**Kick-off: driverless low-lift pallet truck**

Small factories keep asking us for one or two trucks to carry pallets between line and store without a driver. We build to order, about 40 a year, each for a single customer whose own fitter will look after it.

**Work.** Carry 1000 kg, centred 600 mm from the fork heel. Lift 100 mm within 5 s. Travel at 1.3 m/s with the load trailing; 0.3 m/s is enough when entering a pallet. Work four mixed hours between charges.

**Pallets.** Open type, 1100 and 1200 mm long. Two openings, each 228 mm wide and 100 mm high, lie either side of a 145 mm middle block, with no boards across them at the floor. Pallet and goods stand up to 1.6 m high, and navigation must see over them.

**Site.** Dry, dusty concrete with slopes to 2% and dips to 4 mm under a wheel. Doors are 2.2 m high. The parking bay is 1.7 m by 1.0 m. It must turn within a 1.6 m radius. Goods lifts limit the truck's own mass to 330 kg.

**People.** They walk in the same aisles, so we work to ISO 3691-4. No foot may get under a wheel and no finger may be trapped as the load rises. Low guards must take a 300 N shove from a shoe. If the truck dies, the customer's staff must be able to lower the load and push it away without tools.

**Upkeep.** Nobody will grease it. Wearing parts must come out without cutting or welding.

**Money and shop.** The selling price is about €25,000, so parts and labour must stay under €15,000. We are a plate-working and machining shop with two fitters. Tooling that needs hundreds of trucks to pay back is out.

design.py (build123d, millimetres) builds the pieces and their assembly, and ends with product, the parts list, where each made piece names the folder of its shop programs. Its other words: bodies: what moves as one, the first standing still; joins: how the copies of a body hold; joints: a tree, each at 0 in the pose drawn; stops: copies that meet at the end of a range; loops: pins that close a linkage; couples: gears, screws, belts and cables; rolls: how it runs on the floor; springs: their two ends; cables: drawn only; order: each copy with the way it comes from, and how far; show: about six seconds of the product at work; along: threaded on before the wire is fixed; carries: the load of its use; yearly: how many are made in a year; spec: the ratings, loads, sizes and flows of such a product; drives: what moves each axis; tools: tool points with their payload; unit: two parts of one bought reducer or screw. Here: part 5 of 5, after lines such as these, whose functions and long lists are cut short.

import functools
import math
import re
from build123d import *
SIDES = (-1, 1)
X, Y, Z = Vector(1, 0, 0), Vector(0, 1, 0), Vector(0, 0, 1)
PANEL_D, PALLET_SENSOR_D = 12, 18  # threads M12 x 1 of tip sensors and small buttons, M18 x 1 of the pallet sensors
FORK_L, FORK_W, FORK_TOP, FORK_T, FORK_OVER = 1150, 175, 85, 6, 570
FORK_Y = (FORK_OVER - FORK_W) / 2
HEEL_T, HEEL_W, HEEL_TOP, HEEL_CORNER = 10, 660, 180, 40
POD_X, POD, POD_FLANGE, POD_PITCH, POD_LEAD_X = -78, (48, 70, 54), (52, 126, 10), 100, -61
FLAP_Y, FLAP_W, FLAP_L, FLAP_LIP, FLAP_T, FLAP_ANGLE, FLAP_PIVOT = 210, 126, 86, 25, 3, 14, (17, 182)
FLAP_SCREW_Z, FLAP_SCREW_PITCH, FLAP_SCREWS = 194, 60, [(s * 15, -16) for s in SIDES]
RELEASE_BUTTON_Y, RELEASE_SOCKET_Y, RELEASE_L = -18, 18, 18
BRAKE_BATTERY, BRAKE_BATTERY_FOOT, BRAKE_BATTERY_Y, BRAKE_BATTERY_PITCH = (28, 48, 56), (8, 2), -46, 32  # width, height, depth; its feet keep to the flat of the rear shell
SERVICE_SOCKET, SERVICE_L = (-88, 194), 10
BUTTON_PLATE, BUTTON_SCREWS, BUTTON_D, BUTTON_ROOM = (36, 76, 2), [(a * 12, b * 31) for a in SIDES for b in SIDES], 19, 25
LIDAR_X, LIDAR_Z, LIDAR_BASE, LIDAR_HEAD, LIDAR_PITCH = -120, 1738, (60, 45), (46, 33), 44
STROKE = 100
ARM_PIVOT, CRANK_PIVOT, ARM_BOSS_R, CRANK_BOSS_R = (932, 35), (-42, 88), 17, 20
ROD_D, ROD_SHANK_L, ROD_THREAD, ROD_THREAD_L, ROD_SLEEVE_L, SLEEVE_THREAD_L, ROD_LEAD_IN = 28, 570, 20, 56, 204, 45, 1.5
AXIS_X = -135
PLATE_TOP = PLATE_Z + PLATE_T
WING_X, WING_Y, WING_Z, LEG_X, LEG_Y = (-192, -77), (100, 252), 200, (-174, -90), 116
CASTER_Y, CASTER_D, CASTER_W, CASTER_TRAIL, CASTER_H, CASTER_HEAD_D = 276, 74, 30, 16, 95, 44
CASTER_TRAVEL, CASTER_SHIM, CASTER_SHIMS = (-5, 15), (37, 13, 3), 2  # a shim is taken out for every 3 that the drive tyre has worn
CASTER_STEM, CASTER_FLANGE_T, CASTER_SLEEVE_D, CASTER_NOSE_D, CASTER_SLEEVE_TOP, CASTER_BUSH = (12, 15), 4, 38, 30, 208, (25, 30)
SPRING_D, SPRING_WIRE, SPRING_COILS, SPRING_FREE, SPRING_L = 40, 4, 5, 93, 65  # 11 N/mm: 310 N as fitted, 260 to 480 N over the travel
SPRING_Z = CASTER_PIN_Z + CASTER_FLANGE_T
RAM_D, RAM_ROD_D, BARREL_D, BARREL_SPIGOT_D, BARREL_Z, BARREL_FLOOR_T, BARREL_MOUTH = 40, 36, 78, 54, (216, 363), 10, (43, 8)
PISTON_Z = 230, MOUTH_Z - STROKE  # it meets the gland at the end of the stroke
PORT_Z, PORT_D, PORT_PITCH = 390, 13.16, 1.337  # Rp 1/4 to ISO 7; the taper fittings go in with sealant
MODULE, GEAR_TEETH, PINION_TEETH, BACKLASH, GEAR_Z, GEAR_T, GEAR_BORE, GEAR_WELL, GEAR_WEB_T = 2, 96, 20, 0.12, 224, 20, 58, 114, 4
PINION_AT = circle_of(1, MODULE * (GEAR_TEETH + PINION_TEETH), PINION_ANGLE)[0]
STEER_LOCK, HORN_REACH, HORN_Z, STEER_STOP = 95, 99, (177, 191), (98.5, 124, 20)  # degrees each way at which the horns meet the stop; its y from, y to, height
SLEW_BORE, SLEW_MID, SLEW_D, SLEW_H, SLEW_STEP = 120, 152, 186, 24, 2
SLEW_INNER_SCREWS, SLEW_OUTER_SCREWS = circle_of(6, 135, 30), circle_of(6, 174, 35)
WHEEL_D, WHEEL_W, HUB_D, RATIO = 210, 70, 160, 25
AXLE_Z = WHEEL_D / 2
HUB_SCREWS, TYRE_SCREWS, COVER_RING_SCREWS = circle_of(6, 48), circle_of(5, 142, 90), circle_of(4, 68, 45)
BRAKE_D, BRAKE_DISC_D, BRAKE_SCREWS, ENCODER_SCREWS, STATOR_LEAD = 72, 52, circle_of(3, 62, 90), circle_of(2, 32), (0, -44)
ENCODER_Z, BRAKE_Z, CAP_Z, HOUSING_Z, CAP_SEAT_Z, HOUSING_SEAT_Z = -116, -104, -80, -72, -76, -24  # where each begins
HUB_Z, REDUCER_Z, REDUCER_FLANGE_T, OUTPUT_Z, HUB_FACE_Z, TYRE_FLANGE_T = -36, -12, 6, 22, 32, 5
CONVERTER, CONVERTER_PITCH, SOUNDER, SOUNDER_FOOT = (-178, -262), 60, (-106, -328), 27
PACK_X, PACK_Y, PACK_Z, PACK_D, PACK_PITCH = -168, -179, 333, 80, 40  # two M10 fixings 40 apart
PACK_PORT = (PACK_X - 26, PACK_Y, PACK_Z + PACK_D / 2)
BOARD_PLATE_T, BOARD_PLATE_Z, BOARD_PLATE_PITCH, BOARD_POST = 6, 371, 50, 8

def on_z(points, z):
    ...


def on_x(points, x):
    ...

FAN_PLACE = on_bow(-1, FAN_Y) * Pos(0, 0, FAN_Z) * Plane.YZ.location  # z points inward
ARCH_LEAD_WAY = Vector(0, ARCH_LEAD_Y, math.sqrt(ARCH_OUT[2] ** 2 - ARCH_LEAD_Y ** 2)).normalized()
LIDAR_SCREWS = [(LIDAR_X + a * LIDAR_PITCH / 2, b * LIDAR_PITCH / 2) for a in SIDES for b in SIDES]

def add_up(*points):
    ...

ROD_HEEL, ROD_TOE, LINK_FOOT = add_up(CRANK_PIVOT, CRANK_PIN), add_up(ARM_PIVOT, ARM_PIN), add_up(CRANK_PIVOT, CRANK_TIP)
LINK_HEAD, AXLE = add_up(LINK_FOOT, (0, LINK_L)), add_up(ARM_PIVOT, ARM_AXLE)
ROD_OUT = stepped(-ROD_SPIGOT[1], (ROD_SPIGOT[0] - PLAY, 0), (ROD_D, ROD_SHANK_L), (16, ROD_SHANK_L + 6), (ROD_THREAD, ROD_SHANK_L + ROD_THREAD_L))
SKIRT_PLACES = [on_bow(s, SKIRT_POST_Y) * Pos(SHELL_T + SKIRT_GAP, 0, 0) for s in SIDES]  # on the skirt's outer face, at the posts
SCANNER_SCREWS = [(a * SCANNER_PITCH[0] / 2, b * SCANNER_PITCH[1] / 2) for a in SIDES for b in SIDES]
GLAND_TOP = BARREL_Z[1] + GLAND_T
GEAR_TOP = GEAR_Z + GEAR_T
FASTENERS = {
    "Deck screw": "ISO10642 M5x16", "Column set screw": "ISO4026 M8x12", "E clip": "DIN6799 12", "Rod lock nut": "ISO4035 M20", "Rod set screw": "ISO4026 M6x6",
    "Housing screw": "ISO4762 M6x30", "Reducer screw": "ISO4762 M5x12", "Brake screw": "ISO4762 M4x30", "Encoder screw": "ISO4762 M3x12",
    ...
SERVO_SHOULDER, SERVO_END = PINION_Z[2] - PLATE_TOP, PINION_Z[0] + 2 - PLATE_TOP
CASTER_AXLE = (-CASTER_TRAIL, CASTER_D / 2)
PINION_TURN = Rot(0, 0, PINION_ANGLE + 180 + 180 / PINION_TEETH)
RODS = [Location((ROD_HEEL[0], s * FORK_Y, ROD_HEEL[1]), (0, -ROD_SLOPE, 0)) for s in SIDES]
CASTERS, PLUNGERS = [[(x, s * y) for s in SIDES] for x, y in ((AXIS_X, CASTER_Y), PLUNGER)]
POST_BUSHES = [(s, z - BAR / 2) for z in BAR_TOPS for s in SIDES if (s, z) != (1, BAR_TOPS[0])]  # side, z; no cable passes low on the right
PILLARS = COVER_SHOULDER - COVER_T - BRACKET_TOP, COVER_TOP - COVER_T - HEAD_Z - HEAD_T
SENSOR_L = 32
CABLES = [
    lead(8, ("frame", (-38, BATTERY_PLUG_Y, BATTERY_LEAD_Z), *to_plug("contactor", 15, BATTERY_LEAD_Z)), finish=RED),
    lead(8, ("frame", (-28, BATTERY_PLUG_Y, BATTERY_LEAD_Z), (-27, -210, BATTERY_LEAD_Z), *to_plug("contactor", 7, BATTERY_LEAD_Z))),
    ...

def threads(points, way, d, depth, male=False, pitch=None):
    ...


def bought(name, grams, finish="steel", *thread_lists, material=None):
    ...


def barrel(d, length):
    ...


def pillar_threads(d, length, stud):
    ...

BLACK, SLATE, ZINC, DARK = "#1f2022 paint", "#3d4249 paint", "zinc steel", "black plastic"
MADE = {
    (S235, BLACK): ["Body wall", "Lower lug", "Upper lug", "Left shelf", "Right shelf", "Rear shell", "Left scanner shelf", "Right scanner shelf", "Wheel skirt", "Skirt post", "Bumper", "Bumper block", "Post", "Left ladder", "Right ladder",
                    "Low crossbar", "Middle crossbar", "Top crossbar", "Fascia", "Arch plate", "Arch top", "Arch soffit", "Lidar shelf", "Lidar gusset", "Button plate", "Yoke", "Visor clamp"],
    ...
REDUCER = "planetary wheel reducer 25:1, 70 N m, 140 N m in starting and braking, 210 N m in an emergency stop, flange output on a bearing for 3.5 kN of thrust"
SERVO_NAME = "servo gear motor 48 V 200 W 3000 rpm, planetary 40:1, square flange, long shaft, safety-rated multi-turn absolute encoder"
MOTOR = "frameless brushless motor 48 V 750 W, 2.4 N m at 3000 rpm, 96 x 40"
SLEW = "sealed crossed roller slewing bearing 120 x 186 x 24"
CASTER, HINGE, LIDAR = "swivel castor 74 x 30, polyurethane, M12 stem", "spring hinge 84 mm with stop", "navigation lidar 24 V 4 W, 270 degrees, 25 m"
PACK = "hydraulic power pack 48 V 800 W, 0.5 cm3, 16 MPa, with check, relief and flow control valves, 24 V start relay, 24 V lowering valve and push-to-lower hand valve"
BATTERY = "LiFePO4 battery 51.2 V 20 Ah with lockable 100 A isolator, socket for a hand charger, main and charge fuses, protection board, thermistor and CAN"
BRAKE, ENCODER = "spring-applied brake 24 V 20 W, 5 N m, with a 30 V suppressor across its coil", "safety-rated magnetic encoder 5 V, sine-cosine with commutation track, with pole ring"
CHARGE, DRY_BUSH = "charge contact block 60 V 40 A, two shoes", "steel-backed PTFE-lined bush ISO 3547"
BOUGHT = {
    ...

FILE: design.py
    "Axle washer": bought("shaft end washer 9 x 32 x 3", 17), "Pinion washer": bought("shaft end washer 6.6 x 24 x 3", 10),
    "Stator": bought(MOTOR, 1050, "copper"), "Rotor": bought(MOTOR, 440),
    "Brake": bought(BRAKE, 600, "blackened steel", threads(on_z(ENCODER_SCREWS, BRAKE_Z), Z, 3, 5.5)), "Brake disc": bought(BRAKE, 110),
    "Encoder": bought(ENCODER, 25, DARK), "Encoder disc": bought(ENCODER, 6, "aluminium"),
    "Reducer": bought(REDUCER, 950), "Reducer sun": bought(REDUCER, 25), "Reducer output": bought(REDUCER, 420, "steel", threads(on_z(HUB_SCREWS, OUTPUT_Z), -Z, 6, 12)),
    "Slewing ring inner": bought(SLEW, 1200), "Slewing ring outer": bought(SLEW, 1500, "steel", threads(on_z(SLEW_OUTER_SCREWS, SLEW_H), -Z, 6, 16)),
    "Steering servo": bought(SERVO_NAME, 1800, "black paint"),
    "Steering servo shaft": bought(SERVO_NAME, 210, "steel", threads([(0, 0, SERVO_END)], Z, 6, 14)),
    "Pinion key": bought("parallel key DIN 6885 A 5 x 5 x 28", 6),
    "Caster head": bought(CASTER, 110, ZINC, threads([(0, 0, CASTER_H)], Z, *CASTER_STEM, male=True)), "Caster fork": bought(CASTER, 240, ZINC), "Caster wheel": bought(CASTER, 330, "#8a2a1c plastic"),
    "Ram seal": bought("NBR U-cup piston seal 40 x 30 x 8", 5, "black rubber", material="rubber NBR"), "Ram wiper": bought("metal-cased rod wiper 36 x 44 x 4", 6, "black rubber", material="rubber NBR"),
    "Hydraulic pack": bought(PACK, 5600, "#55595e paint",
                             threads([(s * PACK_PITCH / 2, 0, -PACK_D / 2) for s in SIDES], Z, 10, 16), threads([(PACK_PORT[0] - PACK_X, 0, PACK_D / 2)], -Z, PORT_D, 13, pitch=PORT_PITCH)),
    "Hose nipple": bought("straight hose fitting R1/4", 35, ZINC, threads([(0, 0, 0)], -Z, PORT_D, 10, True, PORT_PITCH)),
    "Hose elbow": bought("swivel elbow hose fitting R1/4", 80, ZINC, threads([(0, 0, 0)], -Z, PORT_D, 10, True, PORT_PITCH)),
    "Hand valve": bought(PACK, 50, "red plastic"),
    "Battery": bought(BATTERY, 10540, "#2f5d8a paint"),
    "Brake battery": bought("rechargeable lithium battery 24 V 6 Wh, 1 A, with its charger for a 24 V supply", 150, DARK, threads([(0, s * BRAKE_BATTERY_PITCH / 2, 0) for s in SIDES], Z, 4, 8)),
    "Brake release button": bought("hold-to-run push button 19 mm, two changeover contacts, 24 V 3 A", 25, "yellow plastic", barrel(BUTTON_D, RELEASE_L)),
    "Brake release socket": bought("switching DC socket M12 with cap, 24 V 3 A", 12, DARK, barrel(PANEL_D, RELEASE_L)),
    "Computer": bought("fanless navigation computer 24 V 25 W", 520, "aluminium"),
    "Safety controller": bought("two-channel safety controller 24 V 4 W with speed monitor, two-pole 2 A brake output and test-pulsed 2 A outputs", 190, "yellow plastic"),
    "Contactor": bought("main contactor 48 V 80 A, 24 V coil, with fuses of 50, 30, 15 and 5 A", 480, DARK),
    "Traction drive": bought("servo drive 48 V 25 A, 50 A peak, safe torque off", 480, "black paint"),
    "Steering drive": bought("servo drive 48 V 8 A, 16 A peak, safe torque off", 310, "black paint"),
    "Converter": bought("DC/DC converter 48 V to 24 V 150 W with remote on-off", 280, "aluminium", threads([(0, s * CONVERTER_PITCH / 2, 0) for s in SIDES], Z, 4, 8)),
    "Sounder": bought("alarm sounder 24 V 1 W", 35, DARK), "Height sensor": bought("laser distance sensor 24 V 1 W, 50 to 250 mm", 60, DARK),
    "Charge block": bought(CHARGE, 170, DARK), "Charge contacts": bought(CHARGE, 150, "copper"), "Fan": bought("axial fan 50 x 50 x 15, 24 V 2 W", 25, DARK),
    "Obstacle scanner": bought("safety laser scanner IEC 61496 type 3, 80 x 80 x 95, 24 V 6 W, 270 degrees, 5 m protective field", 800, DARK, threads(on_z(SCANNER_SCREWS, 0), -Z, 4, 8)),
    "Obstacle camera": bought("3D obstacle camera 24 V 6 W", 330, DARK, threads([(0, s * POD_PITCH / 2, 0) for s in SIDES], Z, 4, 9)),
    "Pallet camera": bought("stereo pallet camera 5 V 3 W", 180, DARK), "Radio": bought("radio modem 24 V 2 W with whip", 110, DARK), "Router": bought("Wi-Fi client 24 V 5 W", 240, "white plastic"),
    "Lidar": bought(LIDAR, 200, "#e6e2d6 paint", threads(on_z([add_up(p, (-LIDAR_X, 0)) for p in LIDAR_SCREWS], 0), Z, 4, 8)), "Lidar hood": bought(LIDAR, 50, DARK),
    "Tip sensor": bought("photoelectric sensor M12, 24 V", 20, DARK, barrel(PANEL_D, SENSOR_L)), "Pallet sensor": bought("flush inductive sensor M18, 24 V, 8 mm range", 40, "steel", barrel(PALLET_SENSOR_D, SENSOR_L)),
    "Pallet sensor nut": bought("ring nut M18 x 1", 8, "steel", threads([(0, 0, 0)], -Z, PALLET_SENSOR_D, 4, pitch=1)),
    "Stop button": bought("emergency stop button 19 mm, two break contacts, 24 V 3 A", 45, "red plastic", barrel(BUTTON_D, 18)),
    "Green lamp": bought("green signal lamp 19 mm, 24 V 0.5 W", 20, "#25c06a plastic", barrel(BUTTON_D, 18)),
    "Button nut": bought("ring nut M19 x 1", 6, "steel", threads([(0, 0, 0)], -Z, BUTTON_D, 5, pitch=1)), "Cover nut": bought("ring nut M12 x 1", 3, "steel", threads([(0, 0, 0)], -Z, PANEL_D, 4, pitch=1)),
    "Antenna": bought("stub antenna 2.4 GHz, M12", 45, DARK, barrel(PANEL_D, 9)), "Key switch": bought("rotary on-off switch M12, 24 V 2 A", 25, DARK, barrel(PANEL_D, 18)),
    "Reset button": bought("push button M12, 24 V 2 A", 10, DARK, barrel(PANEL_D, 14)), "Service button": bought("short metal push button M12 with leads, 24 V 0.2 A", 14, "steel", barrel(PANEL_D, SERVICE_L)),
    "Service socket": bought("Ethernet socket M12 with cap", 20, "#7a3036 plastic", barrel(PANEL_D, SERVICE_L)),
    "Flap hinge": bought(HINGE, 55, "black paint"), "Flap leaf": bought(HINGE, 40, "black paint", threads(on_x(FLAP_SCREWS, 1), -X, 3, 3)),
    "Cable clip": bought("cable clamp block 4 mm, M5", 4, DARK, threads([(0, 0, 0)], -Z, 5, 13), material="PA6"),
    "Grommet": bought("rubber grommet 12 x 6", 1, "black rubber", material="rubber EPDM"),
    "Post bush": bought("pressed steel cable ferrule 22 mm with rolled edge", 5), "Slot bush": bought("oval push-in cable bush 40 x 18", 3, DARK, material="PA6"),
    "Gear bush": bought("push-in cable bush 20 mm", 1, DARK, material="PA6"), "Cap bush": bought("push-in cable bush 11 mm", 1, DARK, material="PA6"),
    "Loop clamp": bought("rubber-lined P-clip DIN 3016, 20 x 12", 11, ZINC), "Lead clamp": bought("rubber-lined P-clip DIN 3016, 13 x 12", 8, ZINC),
    "Cable bush": bought("push-in cable bush 25 mm, long", 3, DARK, material="PA6"), "Charge bush": bought("push-in cable bush 25 mm", 2, DARK, material="PA6"),
    "Bumper plug": bought("ribbed tube plug 30 x 3", 6, DARK, material="LDPE"),
    "Board pillar": bought("hexagon spacer M3 x 8", 2, "brass", pillar_threads(3, BOARD_POST, BOARD_PLATE_T)),
    "Long pillar": bought("hexagon spacer M5 x 30", 12, ZINC, pillar_threads(5, PILLARS[0], 6)), "Short pillar": bought("hexagon spacer M5 x 10", 4.5, ZINC, pillar_threads(5, PILLARS[1], 8)),
}
PIECES = {name: {"folder": name.lower().replace(" ", "_"), "material": material, "finish": finish} for (material, finish), names in MADE.items() for name in names}
PIECES["Push rod"]["threads"] = threads([(0, 0, ROD_OUT[-1][1])], Z, ROD_THREAD, ROD_OUT[-1][2] - ROD_OUT[-1][1], True)
PIECES["Rod sleeve"]["threads"] = threads([(0, 0, 0)], Z, ROD_THREAD, SLEEVE_THREAD_L)
PIECES |= BOUGHT | {name: {"bought": size} for name, size in FASTENERS.items()}
for name in ("Mast bolt", "Bumper screw", "Hinge screw", "Board plate screw", "Shell screw", "Deck screw"):
    PIECES[name]["finish"] = ZINC


# ---------------------------------------------------------------- joins and order of assembly

def c(name, *numbers):
    """Copies of a piece, by their numbers."""
    return [f"{name}-{k}" for k in numbers or (1,)]


def first(name, count):
    return c(name, *range(1, count + 1))


def put(names, way=None, travel=60, **more):
    return {"put": names, **({"from": list(way), "travel": travel} if way else {}), **more}


def group(name, *steps):
    return {"group": name, "steps": list(steps)}


def joined(how, piece, *others):
    return [[piece[0], other, how] for names in others for other in names]


def everything_in(steps):
    return [name for step in steps for name in (everything_in(step["steps"]) if "steps" in step else step["put"]) if name[0] != "@"]


SIDE_OF = {1: -1, 2: 1}  # copy 1 is on the left and copy 2 on the right, as the truck travels body first
pair = lambda k: (2 * k - 1, 2 * k)
eye_bushes = lambda eye: [put(c("Pin bush", number), way, 30) for number, way in zip(pair(eye), (-Y, Y))]


def linkage(k):
    """Arm, rod, crank and link of one fork, built on the bench."""
    s, (a, b) = SIDE_OF[k], pair(k)
    along = RODS[k - 1].x_axis.direction
    return [
        group(f"roller {k}", put(c("Load roller", k)), *[put(c("Roller bearing inner", n) + c("Roller bearing outer", n), way, 30) for n, way in ((a, -Y), (b, Y))]),
        group(f"arm {k}", put(c("Web", k)), put(c("Arm cheek", a), -Y), put(c("Arm cheek", b), Y), put(c("Pivot bush", a), -Y, 20), put(c("Pivot bush", b), Y, 20),
              put([f"@roller {k}"], X, 100), put(c("Roller shim", a, b), X, 80), put(c("Roller axle", k), Y, 130), put(c("E clip", k), -Z, 30)),
        group(f"crank {k}", put(c("Web", k + 2)), put(c("Crank plate", a), -Y), put(c("Crank plate", b), Y), put(c("Pivot bush", a + 4), -Y, 20), put(c("Pivot bush", b + 4), Y, 20)),
        group(f"rod toe {k}", put(c("Rod sleeve", k)), put(c("Rod neck", k + 2), along), put(c("Eye", k + 2), along), *eye_bushes(k + 2)),
        group(f"rod heel {k}", put(c("Rod socket", k)), put(c("Rod neck", k), -along), put(c("Eye", k), -along), *eye_bushes(k)),
        group(f"link {k}", put(c("Link web", k)), put(c("Eye", k + 4), -Z), put(c("Eye", k + 6), Z), *eye_bushes(k + 4), *eye_bushes(k + 6)),
        group(f"linkage {k}", put(c("Push rod", k)), put([f"@rod heel {k}"], -along), put(c("Rod set screw", k), -RODS[k - 1].z_axis.direction, 20),
              put(c("Rod lock nut", k), along), put([f"@rod toe {k}"], along), put([f"@arm {k}"], X, 100), put(c("Rod pin", k), Y, 120),
              put([f"@crank {k}"], Z, 100), put(c("Rod pin", k + 2), Y, 120), put([f"@link {k}"], Z, 80), put(c("Link pin", k), s * Y, 130), put(c("E clip", k + 6), -X, 30)),
        put([f"@linkage {k}"], -Z, 200), put(c("Pivot pin", k), Y, 150), put(c("E clip", k + 2), -Z, 40), put(c("Pivot pin", k + 2), -s * Y, 150), put(c("E clip", k + 4), -Z, 90)]


def caster(k):
    return [group(f"caster {k}", put(c("Caster pin", k)), *[put(c("Caster shim", n), -Z, 20) for n in reversed(pair(k))], put(c("Caster arm", k), -Z, 20), put(c("Caster screw", k), -Z, 40),
                  put(c("Caster head", k) + c("Caster fork", k) + c("Caster wheel", k), -Z), put(c("Caster spring", k), Z, 140)),
            put([f"@caster {k}"], -Z, 230), put(c("Circlip", k), Z, 10)]


def scanner_on_wing(k):
    return [group(f"scanner {k}", put(c(f"{('Left', 'Right')[k - 1]} scanner shelf")), put(c("Obstacle scanner", k), -Z, 20), put(c("Scanner screw", *range(4 * k - 3, 4 * k + 1)), Z, 20)),
            put([f"@scanner {k}"], -X, 120), put(c("Scanner shelf screw", *pair(k)), -X, 20)]


def post_bushes(s):
    """They go in before the crossbars shut them in."""
    return put([f"Post bush-{k}" for k, (side, _) in enumerate(POST_BUSHES, 1) if side == s], -s * Y, 20)


def button(k):
    way = SIDE_OF[2 - k % 2] * Y
    return [group(f"button {k}", put(c("Button plate", k)), put(c("Stop button", k) if k < 3 else c("Green lamp", k - 2), way, 30), put(c("Button nut", k), -way, 30)),
            put([f"@button {k}"], way, 30), put(c("Button plate screw", *range(4 * k - 3, 4 * k + 1)), way, 20)]


def both_sides(name, each=1, travel=30):
    """Copies that go in from the left, then those from the right."""
    return [put(c(name, *range(each * (k - 1) + 1, each * k + 1)), s * Y, travel) for k, s in SIDE_OF.items()]


FLAP_OUT = X.rotate(Axis.Y, -FLAP_ANGLE)
FRAME_STEPS = [
    put(c("Body wall")), put(c("Heel plate"), X), put(first("Bulkhead", 2), -X, 1000), put(first("Outer spine", 2), -X, 1000), put(first("Lower lug", 2) + first("Upper lug", 2), -X, 80),
    put(c("Left shelf") + c("Right shelf"), -X, 250), put(first("Fork deck", 2), Z, 120), put(first("Fork skirt", 2), -Z, 70), put(first("Heel pad", 4), X),
    put(first("Arm stop", 2) + first("Cable clip", 2), -Z, 70), put(first("Deck screw", 6), Z, 30), put(first("Tip sensor", 2) + first("Pallet sensor", 2), X, 50), put(first("Sensor nut", 2) + first("Pallet sensor nut", 2), -X, 30)]
HUB_STEPS = [
    group("rotor", put(c("Rotor shaft")), put(c("Rotor"), -Y, 90), *[put(c("Motor bearing inner", k) + c("Motor bearing outer", k), s * Y, 50) for k, s in SIDE_OF.items()]),
    group("hub", put(c("Wheel hub")), put(c("Wheel bearing inner") + c("Wheel bearing outer"), -Y, 30), put(c("Reducer") + c("Reducer sun") + c("Reducer output"), -Y, 70), put(first("Hub screw", 6), Y, 40),
          put(c("Axle bearing inner") + c("Axle bearing outer"), Y, 30)),
    group("drive unit", put(c("Motor housing")), put(c("Stator"), -Y), put(["@rotor"], -Y, 90), put(c("Wave spring"), -Y), put(c("Motor cap"), -Y), put(c("Cap bush"), -Y, 20), put(c("Motor cheek"), Y, 70), put(first("Housing screw", 6), -Y, 40),
          put(c("Brake") + c("Brake disc"), -Y), put(first("Brake screw", 3), -Y, 40), put(c("Encoder") + c("Encoder disc"), -Y, 30), put(first("Encoder screw", 2), -Y, 30),
          put(["@hub"], Y, 80), put(first("Reducer screw", 6), Y, 60), put(c("Drive tyre"), Y, 110), put(first("Tyre bolt", 5), Y, 30),
          put(c("Lead clamp"), Z, 40), put(c("Clamp screw", 3), Z, 40), put(c("Cheek dowel", 1, 2), Z, 40), put(c("Steering gear"), Z), put(c("Gear bush"), Z, 30), put(first("Carrier screw", 2), Z, 50),
          put(c("Bearing cheek"), Y, 40), put(c("Cheek dowel", 3, 4), -Z, 50), put(first("Cheek screw", 2), -Z, 60),
          put(c("Axle washer"), Y, 20), put(c("Axle end screw"), Y, 30), put(c("Bearing cover"), Y, 20), put(first("Bearing cover screw", 4), Y, 20),
          put(c("Slewing ring inner") + c("Slewing ring outer"), Z), put(first("Inner ring screw", 6), Z, 40))]
CHASSIS_STEPS = [
    group("gland", put(c("Ram gland")), put(c("Ram wiper"), Z, 20)),
    group("piston", put(c("Ram piston")), put(c("Ram seal"), -Z, 30), put(c("Piston ring"), -Z, 20), put(c("Circlip", 3), -Z, 10)),
    group("ram", put(c("Ram barrel")), put(["@piston"], Z, 140), put(["@gland"], Z, 90), put(first("Gland screw", 4), Z, 40), put(c("Hose nipple"), -X, 30), put(c("Ram seat"), Z, 40)),
    group("servo", put(c("Steering servo") + c("Steering servo shaft")), put(c("Pinion key"), PINION_TURN.x_axis.direction, 20), put(c("Pinion"), -Z), put(c("Pinion washer"), -Z, 20), put(c("Pinion screw"), -Z, 50)),
    group("chassis", put(c("Chassis plate")), put(first("Guide tube", 2), X), put(first("Leg", 2), -Z), put(first("Guide gusset", 2), -Z), put(first("Wing", 2), -Z), put(c("Pinion lug"), -Z),
          put(first("Caster sleeve", 2), -Z), put(first("Link lug", 4) + first("Hanger", 2) + first("Skirt post", 2) + c("Steering stop"), -Z),
          put(c("Guide bush", 1, 2) + c("Caster bush", 1, 2) + c("Pinion bush"), -Z, 40), put(c("Guide bush", 3, 4) + c("Caster bush", 3, 4), Z, 40), put(c("Slot bush"), Z, 30), put(["@ram"], Z, 80), put(first("Barrel screw", 4), -Z, 50),
          put(c("Front guard"), -Z, 130), put(c("Guard screw", 3, 4), -Z, 70), put(["@drive unit"], -Z, 280), put(first("Outer ring screw", 6), Z, 40), put(c("Rear guard"), -X, 120), put(first("Guard screw", 2), -Z, 70),
          put(["@servo"], Z, 110), put(first("Servo screw", 4), Z, 140), put(c("Loop clamp", 3), Z), put(c("Clamp screw", 2), Z, 20)),
    put(["@chassis"], -X, 300), put(first("Column", 2), Z, 350), *[put(c("Column set screw", k), -s * Y, 20) for k, s in SIDE_OF.items()],
    group("head", put(c("Head plate")), put(c("Height sensor"), -Z, 20), put(first("Height sensor screw", 2), -Z, 50), put(c("Loop clamp", 2), -Z, 20), put(c("Clamp screw", 4), -Z, 30)),
    put(["@head"], Z, 80), put(first("Head screw", 6), Z, 40), put(c("Piston washer"), Z, 20), put(c("Piston screw"), Z, 20),
    *[put(c("Link pin", k + 2), s * Y, 130) for k, s in SIDE_OF.items()], put(c("E clip", 9, 10), -X, 40)]
SCANNER_STEPS = [*scanner_on_wing(1), *scanner_on_wing(2)]
SKIRT_STEPS = [put(c("Wheel skirt"), -X, 170), *[put(c("Skirt screw", *range(3 * k - 2, 3 * k + 1)), -place.x_axis.direction, 20) for k, place in zip(SIDE_OF, SKIRT_PLACES)],
               *[put(c("Skirt screw", *pair(k + 3)), s * Y, 20) for k, s in SIDE_OF.items()]]
ELECTRIC_STEPS = [
    group("board", put(c("Board plate")), put(first("Board pillar", 4), -X, 20), put(c("IO board"), -X, 20), put(first("Board screw", 4), -X, 20)),
    put(["@board"], Z, 160), put(first("Board plate screw", 2), X, 20),
    group("tray", put(c("Tray")), put([f"{name}-1" for name in ("Computer", "Safety controller", "Contactor", "Traction drive", "Steering drive", "Converter", "Sounder", "Pack block")], Z),
          put(first("Converter screw", 2), -Z, 20), put(first("Unit screw", 10) + c("Sounder screw"), Z, 20), put(c("Hydraulic pack") + c("Hand valve"), Z), put(first("Pack screw", 2), -Z, 70), put(c("Hose elbow"), Z, 30)),
    put(["@tray"], path=[[0, 0, 11], [-260, 0, 0]]), put(first("Tray screw", 3), Z, 20), put(c("Battery"), -X, 260), put(first("Battery screw", 3), Z, 20),
    put(c("Loop clamp"), Z), put(c("Clamp screw"), Z, 20)]
COVER_STEPS = [
    group("shell", put(c("Rear shell")), put(c("Fan"), FAN_PLACE.z_axis.direction, 20), put(first("Fan screw", 4), FAN_PLACE.z_axis.direction, 30),
          put(c("Brake release button") + c("Brake release socket"), -X, 30), put(c("Button nut", 5) + c("Cover nut", 4), X, 30),
          put(c("Brake battery"), X, 70), put(first("Brake battery screw", 2), -X, 30)),
    put(["@shell"], -X, 150), put(c("Shell screw", 1), -Y, 30), put(c("Shell screw", 3), Y, 30), put(first("Cover bracket", 2), Z, 80), put(first("Bracket screw", 2), X, 20), put(first("Long pillar", 2) + first("Short pillar", 2), Z, 20),
    group("cover", put(c("Top cover")), put(c("Obstacle camera") + c("Antenna") + c("Key switch") + c("Reset button"), Z, 30), put(first("Pod screw", 2) + first("Cover nut", 3), -Z, 30)),
    put(["@cover"], Z, 120), put(first("Cover screw", 4), Z, 20),
    group("bumper", put(c("Bumper")), put(first("Bumper block", 2), -Z), put(first("Bumper bracket", 2), Z), put(first("Bumper plug", 2), X, 20)), put(["@bumper"], -Z, 200), *both_sides("Bumper screw", 2, 50),
    *[put(c("Flap hinge", k) + c("Flap leaf", k), X, 30) for k in SIDE_OF], put(first("Hinge screw", 4), X, 20), put(first("Flap", 2), FLAP_OUT, 20), put(first("Flap screw", 4), FLAP_OUT, 20)]
MAST_STEPS = [
    group("lidar", put(c("Levelling plate")), put(c("Lidar") + c("Lidar hood"), Z), put(first("Lidar screw", 4), -Z, 20), put(first("Levelling screw", 3), Z), put(c("Levelling nut", 1, 2, 3), -Z), put(c("Levelling nut", 4, 5, 6), -Z, 30)),
    group("right post", put(c("Post", 2)), post_bushes(1)),
    group("mast", put(c("Post", 1)), post_bushes(-1), put(c("Low crossbar") + c("Middle crossbar") + c("Top crossbar"), Y), put(["@right post"], Y), put(c("Left ladder") + c("Right ladder"), -X), put(first("Fascia", 3), X),
          put(c("Arch plate", 1), -X), put(c("Arch soffit"), X), put(c("Arch top"), Z), put(c("Arch plate", 2), X), put(c("Lidar shelf"), -X), put(first("Lidar gusset", 2), -X),
          put(["@lidar"], Z), put(c("Levelling nut", 7, 8, 9), -Z, 30), *[step for k in range(1, 5) for step in button(k)],
          put(c("Yoke") + c("Router") + c("Pallet camera"), Z), put(c("Radio"), X), put(c("Visor"), Z), put(c("Visor clamp"), Z), put(first("Radio screw", 2) + first("Router screw", 2) + first("Camera screw", 2), Z, 50),
          put(c("Grommet", 1), ARCH_LEAD_WAY, 10), put(c("Grommet", 2), Z, 10), put(c("Yoke tie"), -Y, 120), put(c("Yoke nut"), Y, 20)),
    put(["@mast"], Z, 430), put(c("Mast shim", 1, 4, 5, 8), -X, 45), put(c("Mast shim", 2, 3, 6, 7), X, 45), *both_sides("Mast washer", 4), *both_sides("Mast bolt", 4),
    put(c("Shell screw", 2), -Y, 30), put(c("Shell screw", 4), Y, 30),
    put(first("Service button", 5) + c("Service socket") + c("Cable bush"), -Y, 30), put(c("Charge bush"), Y, 30), put(c("Charge block") + first("Charge contacts", 2), Y, 30), put(first("Charge screw", 2), Y, 20)]
ORDER = [*FRAME_STEPS, *linkage(1), *linkage(2), *HUB_STEPS, *CHASSIS_STEPS, *caster(1), *caster(2), *SCANNER_STEPS, *ELECTRIC_STEPS, *SKIRT_STEPS, *COVER_STEPS, *MAST_STEPS]

# All welds are MIG fillets, made in jigs before coating.
JOINS = [
    *joined("weld", c("Body wall"), c("Heel plate"), first("Bulkhead", 2), first("Outer spine", 2), first("Lower lug", 2), first("Upper lug", 2), c("Left shelf"), c("Right shelf")),
    *joined("weld", c("Heel plate"), first("Fork deck", 2), first("Fork skirt", 2), first("Heel pad", 4)), *joined("weld", c("Wing", 2), c("Pinion lug"), c("Steering stop")),
    *joined("weld", c("Chassis plate"), first("Leg", 2), first("Guide tube", 2), first("Guide gusset", 2)), *joined("weld", c("Bumper"), first("Bumper block", 2)),
    *joined("press", c("Bumper"), first("Bumper plug", 2)), *joined("press", c("Ram gland"), c("Ram wiper")), *joined("press", c("Chassis plate"), c("Slot bush")), *joined("clamp", c("Ram piston"), c("Circlip", 3)),
    *[[f"Post-{1 + (s > 0)}", f"Post bush-{k}", "press"] for k, (s, _) in enumerate(POST_BUSHES, 1)],
    *joined("press", c("Pinion lug"), c("Pinion bush")), *joined("press", c("Steering gear"), c("Gear bush")), *joined("press", c("Motor cap"), c("Cap bush")),
    *joined("press", c("Left ladder"), c("Cable bush")), *joined("press", c("Right ladder"), c("Charge bush")),
    *joined("press", c("Motor cheek"), c("Cheek dowel", 1, 2)), *joined("press", c("Bearing cheek"), c("Cheek dowel", 3, 4)),
    *joined("press", c("Bulkhead", 1), c("Pivot pin", 1, 3)), *joined("press", c("Outer spine", 2), c("Pivot pin", 2)), *joined("press", c("Bulkhead", 2), c("Pivot pin", 4)),
    *joined("press", c("Crank plate", 1), c("Link pin", 1)), *joined("press", c("Crank plate", 4), c("Link pin", 2)), *joined("press", c("Link lug", 1), c("Link pin", 3)), *joined("press", c("Link lug", 4), c("Link pin", 4)),
    *joined("glue", c("Stator"), c("Motor housing")), *joined("glue", c("Rotor shaft"), c("Rotor"), c("Encoder disc"), c("Reducer sun")), *joined("press", c("Rotor shaft"), first("Motor bearing inner", 2)),
    *joined("press", c("Wheel hub"), c("Wheel bearing outer"), c("Axle bearing inner")),
    *joined("weld", c("Arch plate", 1), c("Arch top"), c("Arch soffit"), c("Lidar shelf"), first("Lidar gusset", 2)), *joined("weld", c("Arch plate", 2), c("Arch top"), c("Arch soffit")),
    *joined("weld", c("Lidar shelf"), first("Lidar gusset", 2)), *[join for k, bar in enumerate(("Low", "Middle", "Top"), 1) for join in joined("weld", c(f"{bar} crossbar"), c("Fascia", k), first("Post", 2))],
]
BODIES = {
    "chassis": [*c("Chassis plate"), *first("Leg", 2), *first("Wing", 2), *first("Link lug", 4), *first("Guide tube", 2), *first("Guide bush", 4), *first("Guide gusset", 2), *c("Link pin", 3, 4), *c("E clip", 9, 10),
                *first("Caster sleeve", 2), *first("Caster bush", 4), *c("Rear guard"), *c("Front guard"), *first("Guard screw", 4), *c("Slot bush"), *c("Loop clamp", 3), *c("Clamp screw", 2),
                *c("Ram barrel"), *c("Ram gland"), *c("Ram wiper"), *first("Gland screw", 4), *first("Barrel screw", 4), *c("Steering servo"), *first("Servo screw", 4),
                *c("Slewing ring outer"), *first("Outer ring screw", 6), *first("Caster spring", 2), *c("Pinion lug"), *c("Pinion bush"), *c("Steering stop"), *first("Hanger", 2), *first("Skirt post", 2),
                *everything_in(SCANNER_STEPS + SKIRT_STEPS), *c("Bumper"), *first("Bumper bracket", 2), *first("Bumper block", 2), *first("Bumper plug", 2), *first("Bumper screw", 4)],
    "pinion": [f"{name}-1" for name in ("Steering servo shaft", "Pinion key", "Pinion", "Pinion washer", "Pinion screw")],
    "rotor": [f"{name}-1" for name in ("Rotor shaft", "Rotor", "Brake disc", "Encoder disc", "Reducer sun")] + first("Motor bearing inner", 2),
    "drive wheel": [f"{name}-1" for name in ("Wheel hub", "Drive tyre", "Reducer output", "Wheel bearing outer", "Axle bearing inner", "Axle washer", "Axle end screw")] + first("Hub screw", 6) + first("Tyre bolt", 5),
}
JOINTS = [
    {"name": "lift", "type": "slide", "on": "chassis", "moves": "frame", "at": [AXIS_X, 0, GLAND_TOP], "axis": Z, "range": [0, STROKE]},
    {"name": "steer", "type": "hinge", "on": "chassis", "moves": "drive unit", "at": [AXIS_X, 0, GEAR_TOP + SLEW_H / 2], "axis": Z, "range": [-STEER_LOCK, STEER_LOCK]},
    {"name": "pinion", "type": "hinge", "on": "chassis", "moves": "pinion", "at": [AXIS_X + PINION_AT[0], PINION_AT[1], PLATE_TOP], "axis": Z},
    {"name": "traction", "type": "hinge", "on": "drive unit", "moves": "drive wheel", "at": [AXIS_X, 0, AXLE_Z], "axis": Y},
    {"name": "rotor", "type": "hinge", "on": "drive unit", "moves": "rotor", "at": [AXIS_X, -48, AXLE_Z], "axis": Y},
]
LOOPS, STOPS = [], [{"joint": "lift", "at": 0, "between": ["Guide tube-1", "Upper lug-1"]}, {"joint": "lift", "at": STROKE, "between": ["Ram piston-1", "Ram gland-1"]}]
STOPS += [{"joint": "steer", "at": s * STEER_LOCK, "between": ["Motor cheek-1", "Steering stop-1"]} for s in SIDES]

for k, side in ((1, "left"), (2, "right")):
    s, (a, b) = SIDE_OF[k], pair(k)
    on_fork = lambda place: [place[0], s * FORK_Y, place[1]]
    pinned = lambda name, on, place, **more: {"name": f"{side} {name}", "type": "hinge", "on": on, "moves": f"{side} {name}", "at": on_fork(place), "axis": Y, **more}
    JOINS += [
        *joined("weld", c("Fork deck", k), c("Bulkhead", k), c("Outer spine", k), c("Fork skirt", k)),
        *joined("weld", c("Bulkhead", k), c("Lower lug", k), c("Upper lug", k), c(f"{side.title()} shelf")),
        *joined("weld", c("Web", k), c("Arm cheek", a, b)), *joined("weld", c("Web", k + 2), c("Crank plate", a, b)),
        *joined("weld", c("Rod neck", k), c("Eye", k), c("Rod socket", k)), *joined("weld", c("Rod neck", k + 2), c("Eye", k + 2), c("Rod sleeve", k)),
        *joined("weld", c("Link web", k), c("Eye", k + 4, k + 6)), *joined("weld", c("Wing", k), c("Leg", k), c("Link lug", a, b), c("Caster sleeve", k), c("Hanger", k), c("Skirt post", k)),
        *joined("weld", c("Guide gusset", k), c("Guide tube", k), c("Leg", k)), *joined("weld", c("Bumper bracket", k), c("Bumper block", k)),
        *joined("weld", c("Post", k), c(f"{side.title()} ladder"), first("Arch plate", 2)),
        *[join for n in (a, b) for join in joined("press", c("Arm cheek", n), c("Pivot bush", n)) + joined("press", c("Crank plate", n), c("Pivot bush", n + 4))],
        *[join for eye in range(k, 9, 2) for join in joined("press", c("Eye", eye), c("Pin bush", *pair(eye)))],
        *joined("press", c("Arm cheek", b), c("Rod pin", k)), *joined("press", c("Crank plate", b), c("Rod pin", k + 2)),
        *joined("press", c("Caster sleeve", k), c("Caster bush", k, k + 2)), *joined("clamp", c("Caster pin", k), c("Circlip", k)), *joined("press", c("Guide tube", k), c("Guide bush", k, k + 2)), *joined("press", c("Load roller", k), c("Roller bearing outer", a, b))]
    BODIES |= {
        f"{side} crank": c("Crank plate", a, b) + c("Web", k + 2) + c("Pivot bush", a + 4, b + 4) + c("Rod pin", k + 2) + c("Link pin", k) + c("E clip", k + 6),
        f"{side} link": c("Link web", k) + c("Eye", k + 4, k + 6) + c("Pin bush", *pair(k + 4), *pair(k + 6)),
        f"{side} rod": c("Push rod", k) + c("Rod socket", k) + c("Rod set screw", k) + c("Rod neck", k, k + 2) + c("Rod lock nut", k) + c("Rod sleeve", k) + c("Eye", k, k + 2) + c("Pin bush", *pair(k), *pair(k + 2)),
        f"{side} arm": c("Arm cheek", a, b) + c("Web", k) + c("Pivot bush", a, b) + c("Rod pin", k) + c("Roller axle", k) + c("E clip", k) + c("Roller shim", a, b) + c("Roller bearing inner", a, b),
        f"{side} roller": c("Load roller", k) + c("Roller bearing outer", a, b),
        f"{side} caster slide": c("Caster pin", k) + c("Caster arm", k) + c("Caster screw", k) + c("Caster head", k) + c("Caster shim", a, b) + c("Circlip", k),
        f"{side} caster swivel": c("Caster fork", k), f"{side} caster wheel": c("Caster wheel", k),
        f"{side} flap": c("Flap leaf", k) + c("Flap", k) + c("Flap screw", a, b)}
    JOINTS += [
        # The loops make these follow the lift, the crank by 45 and the arm by 49 degrees; they are listed without ranges
        pinned("crank", "frame", CRANK_PIVOT), pinned("link", f"{side} crank", LINK_FOOT), pinned("rod", f"{side} crank", ROD_HEEL), pinned("arm", "frame", ARM_PIVOT), pinned("roller", f"{side} arm", AXLE),
        # A caster drops below the floor level only where the floor dips.
        {"name": f"{side} caster slide", "type": "slide", "on": "chassis", "moves": f"{side} caster slide", "at": [*PLUNGERS[k - 1], WING_Z], "axis": Z, "range": CASTER_TRAVEL},
        {"name": f"{side} caster swivel", "type": "hinge", "on": f"{side} caster slide", "moves": f"{side} caster swivel", "at": [AXIS_X, s * CASTER_Y, 84], "axis": Z},
        {"name": f"{side} caster wheel", "type": "hinge", "on": f"{side} caster swivel", "moves": f"{side} caster wheel", "at": [AXIS_X + CASTER_AXLE[0], s * CASTER_Y, CASTER_AXLE[1]], "axis": Y},
        {"name": f"{side} flap", "type": "hinge", "on": "frame", "moves": f"{side} flap", "at": [FLAP_PIVOT[0], s * FLAP_Y, FLAP_PIVOT[1]], "axis": Y, "range": [0, FLAP_ANGLE], "holds_by": c("Flap hinge", k) + c("Flap leaf", k)}]
    LOOPS += [{"between": [f"{side} link", "chassis"], "at": on_fork(LINK_HEAD), "axis": Y}, {"between": [f"{side} rod", f"{side} arm"], "at": on_fork(ROD_TOE), "axis": Y}]
    STOPS += [{"joint": f"{side} caster slide", "at": CASTER_TRAVEL[0], "between": c("Circlip", k) + c("Caster sleeve", k)}, {"joint": f"{side} caster slide", "at": CASTER_TRAVEL[1], "between": c("Caster pin", k) + c("Caster sleeve", k)},
              {"joint": f"{side} flap", "at": 0, "between": c("Flap leaf", k) + c("Flap hinge", k)}, {"joint": f"{side} flap", "at": FLAP_ANGLE, "between": c("Flap", k) + c("Heel pad", a)}]
for body, steps in (("drive unit", HUB_STEPS), ("frame", ORDER)):  # each takes what is left of these steps
    BODIES[body] = [name for name in everything_in(steps) if not any(name in names for names in BODIES.values())]

STEER_RATIO = 40 * GEAR_TEETH / PINION_TEETH
product = {
    "name": "Autonomous pallet truck, 1000 kg",
    "yearly": 40,
    "pieces": PIECES,
    "bodies": BODIES,
    "joins": JOINS,
    "joints": JOINTS,
    "loops": LOOPS,
    "stops": STOPS,
    "couples": [{"follows": "pinion", "drive": "steer", "ratio": -GEAR_TEETH / PINION_TEETH, "between": ["Pinion-1", "Steering gear-1"]},
                {"follows": "rotor", "drive": "traction", "ratio": RATIO, "between": ["Reducer sun-1", "Reducer output-1"], "unit": True}],
    "springs": [{"copy": f"Caster spring-{n}", "from": [f"{'left' if y < 0 else 'right'} caster slide", [x, y, SPRING_Z]], "to": ["chassis", [x, y, SPRING_Z + SPRING_L]]} for n, (x, y) in enumerate(PLUNGERS, 1)],
    "rolls": {"along": X, "driven_by": "traction", "wheels": [["traction", "Drive tyre-1"], ["left roller", "Load roller-1"], ["right roller", "Load roller-2"], ["left caster wheel", "Caster wheel-1"], ["right caster wheel", "Caster wheel-2"]]},
    "drives": [
        # 2.4 N m, 6 at peak, through 25:1 at 94%
        {"joint": "traction", "by": ["Stator-1", "Rotor-1"], "rated": 56, "peak": 140, "speed": 3000 * 6 / RATIO, "brake": True},
        # 0.64 N m, 1.6 at peak, through 192:1 at 85%
        {"joint": "steer", "by": ["Steering servo-1", "Steering servo shaft-1"], "rated": 104, "peak": 260, "speed": round(3000 * 6 / STEER_RATIO)},
        {"joint": "lift", "by": ["Ram barrel-1", "Ram piston-1"], "rated": 15000, "peak": 20000, "speed": 22, "brake": True}],
    "tools": [{"on": "Fork deck-1", "at": [HEEL_T + 600, 0, FORK_TOP], "payload_kg": 1000}],
    "carries": [{"on": first("Fork deck", 2), "newtons": 9810}],
    "cables": CABLES,
    "order": ORDER,
    "show": [{"move": {"traction": 300}, "seconds": 1.5}, {"move": {"left flap": FLAP_ANGLE, "right flap": FLAP_ANGLE}, "seconds": 0.3}, {"move": {"lift": STROKE}, "seconds": 1.5},
             {"move": {"traction": 0}, "seconds": 1.5}, {"move": {"steer": 90}, "seconds": 0.8}, {"move": {"steer": 0}, "seconds": 0.6}, {"move": {"lift": 0}, "seconds": 1}, {"move": {"left flap": 0, "right flap": 0}, "seconds": 0.3}],
    "spec": {"grams": 290000, "volts": 48, "run_hours": 4,
             "loads": [{"in": "Ram barrel-1", "bar": 160}],
             "flows": [{"of": "oil", "bar": 160, "in": [AXIS_X - RAM_ROD_D / 2 - 18, 0, PORT_Z], "out": [AXIS_X, 0, PISTON_Z[0] - 2], "bore": 5}]},
}
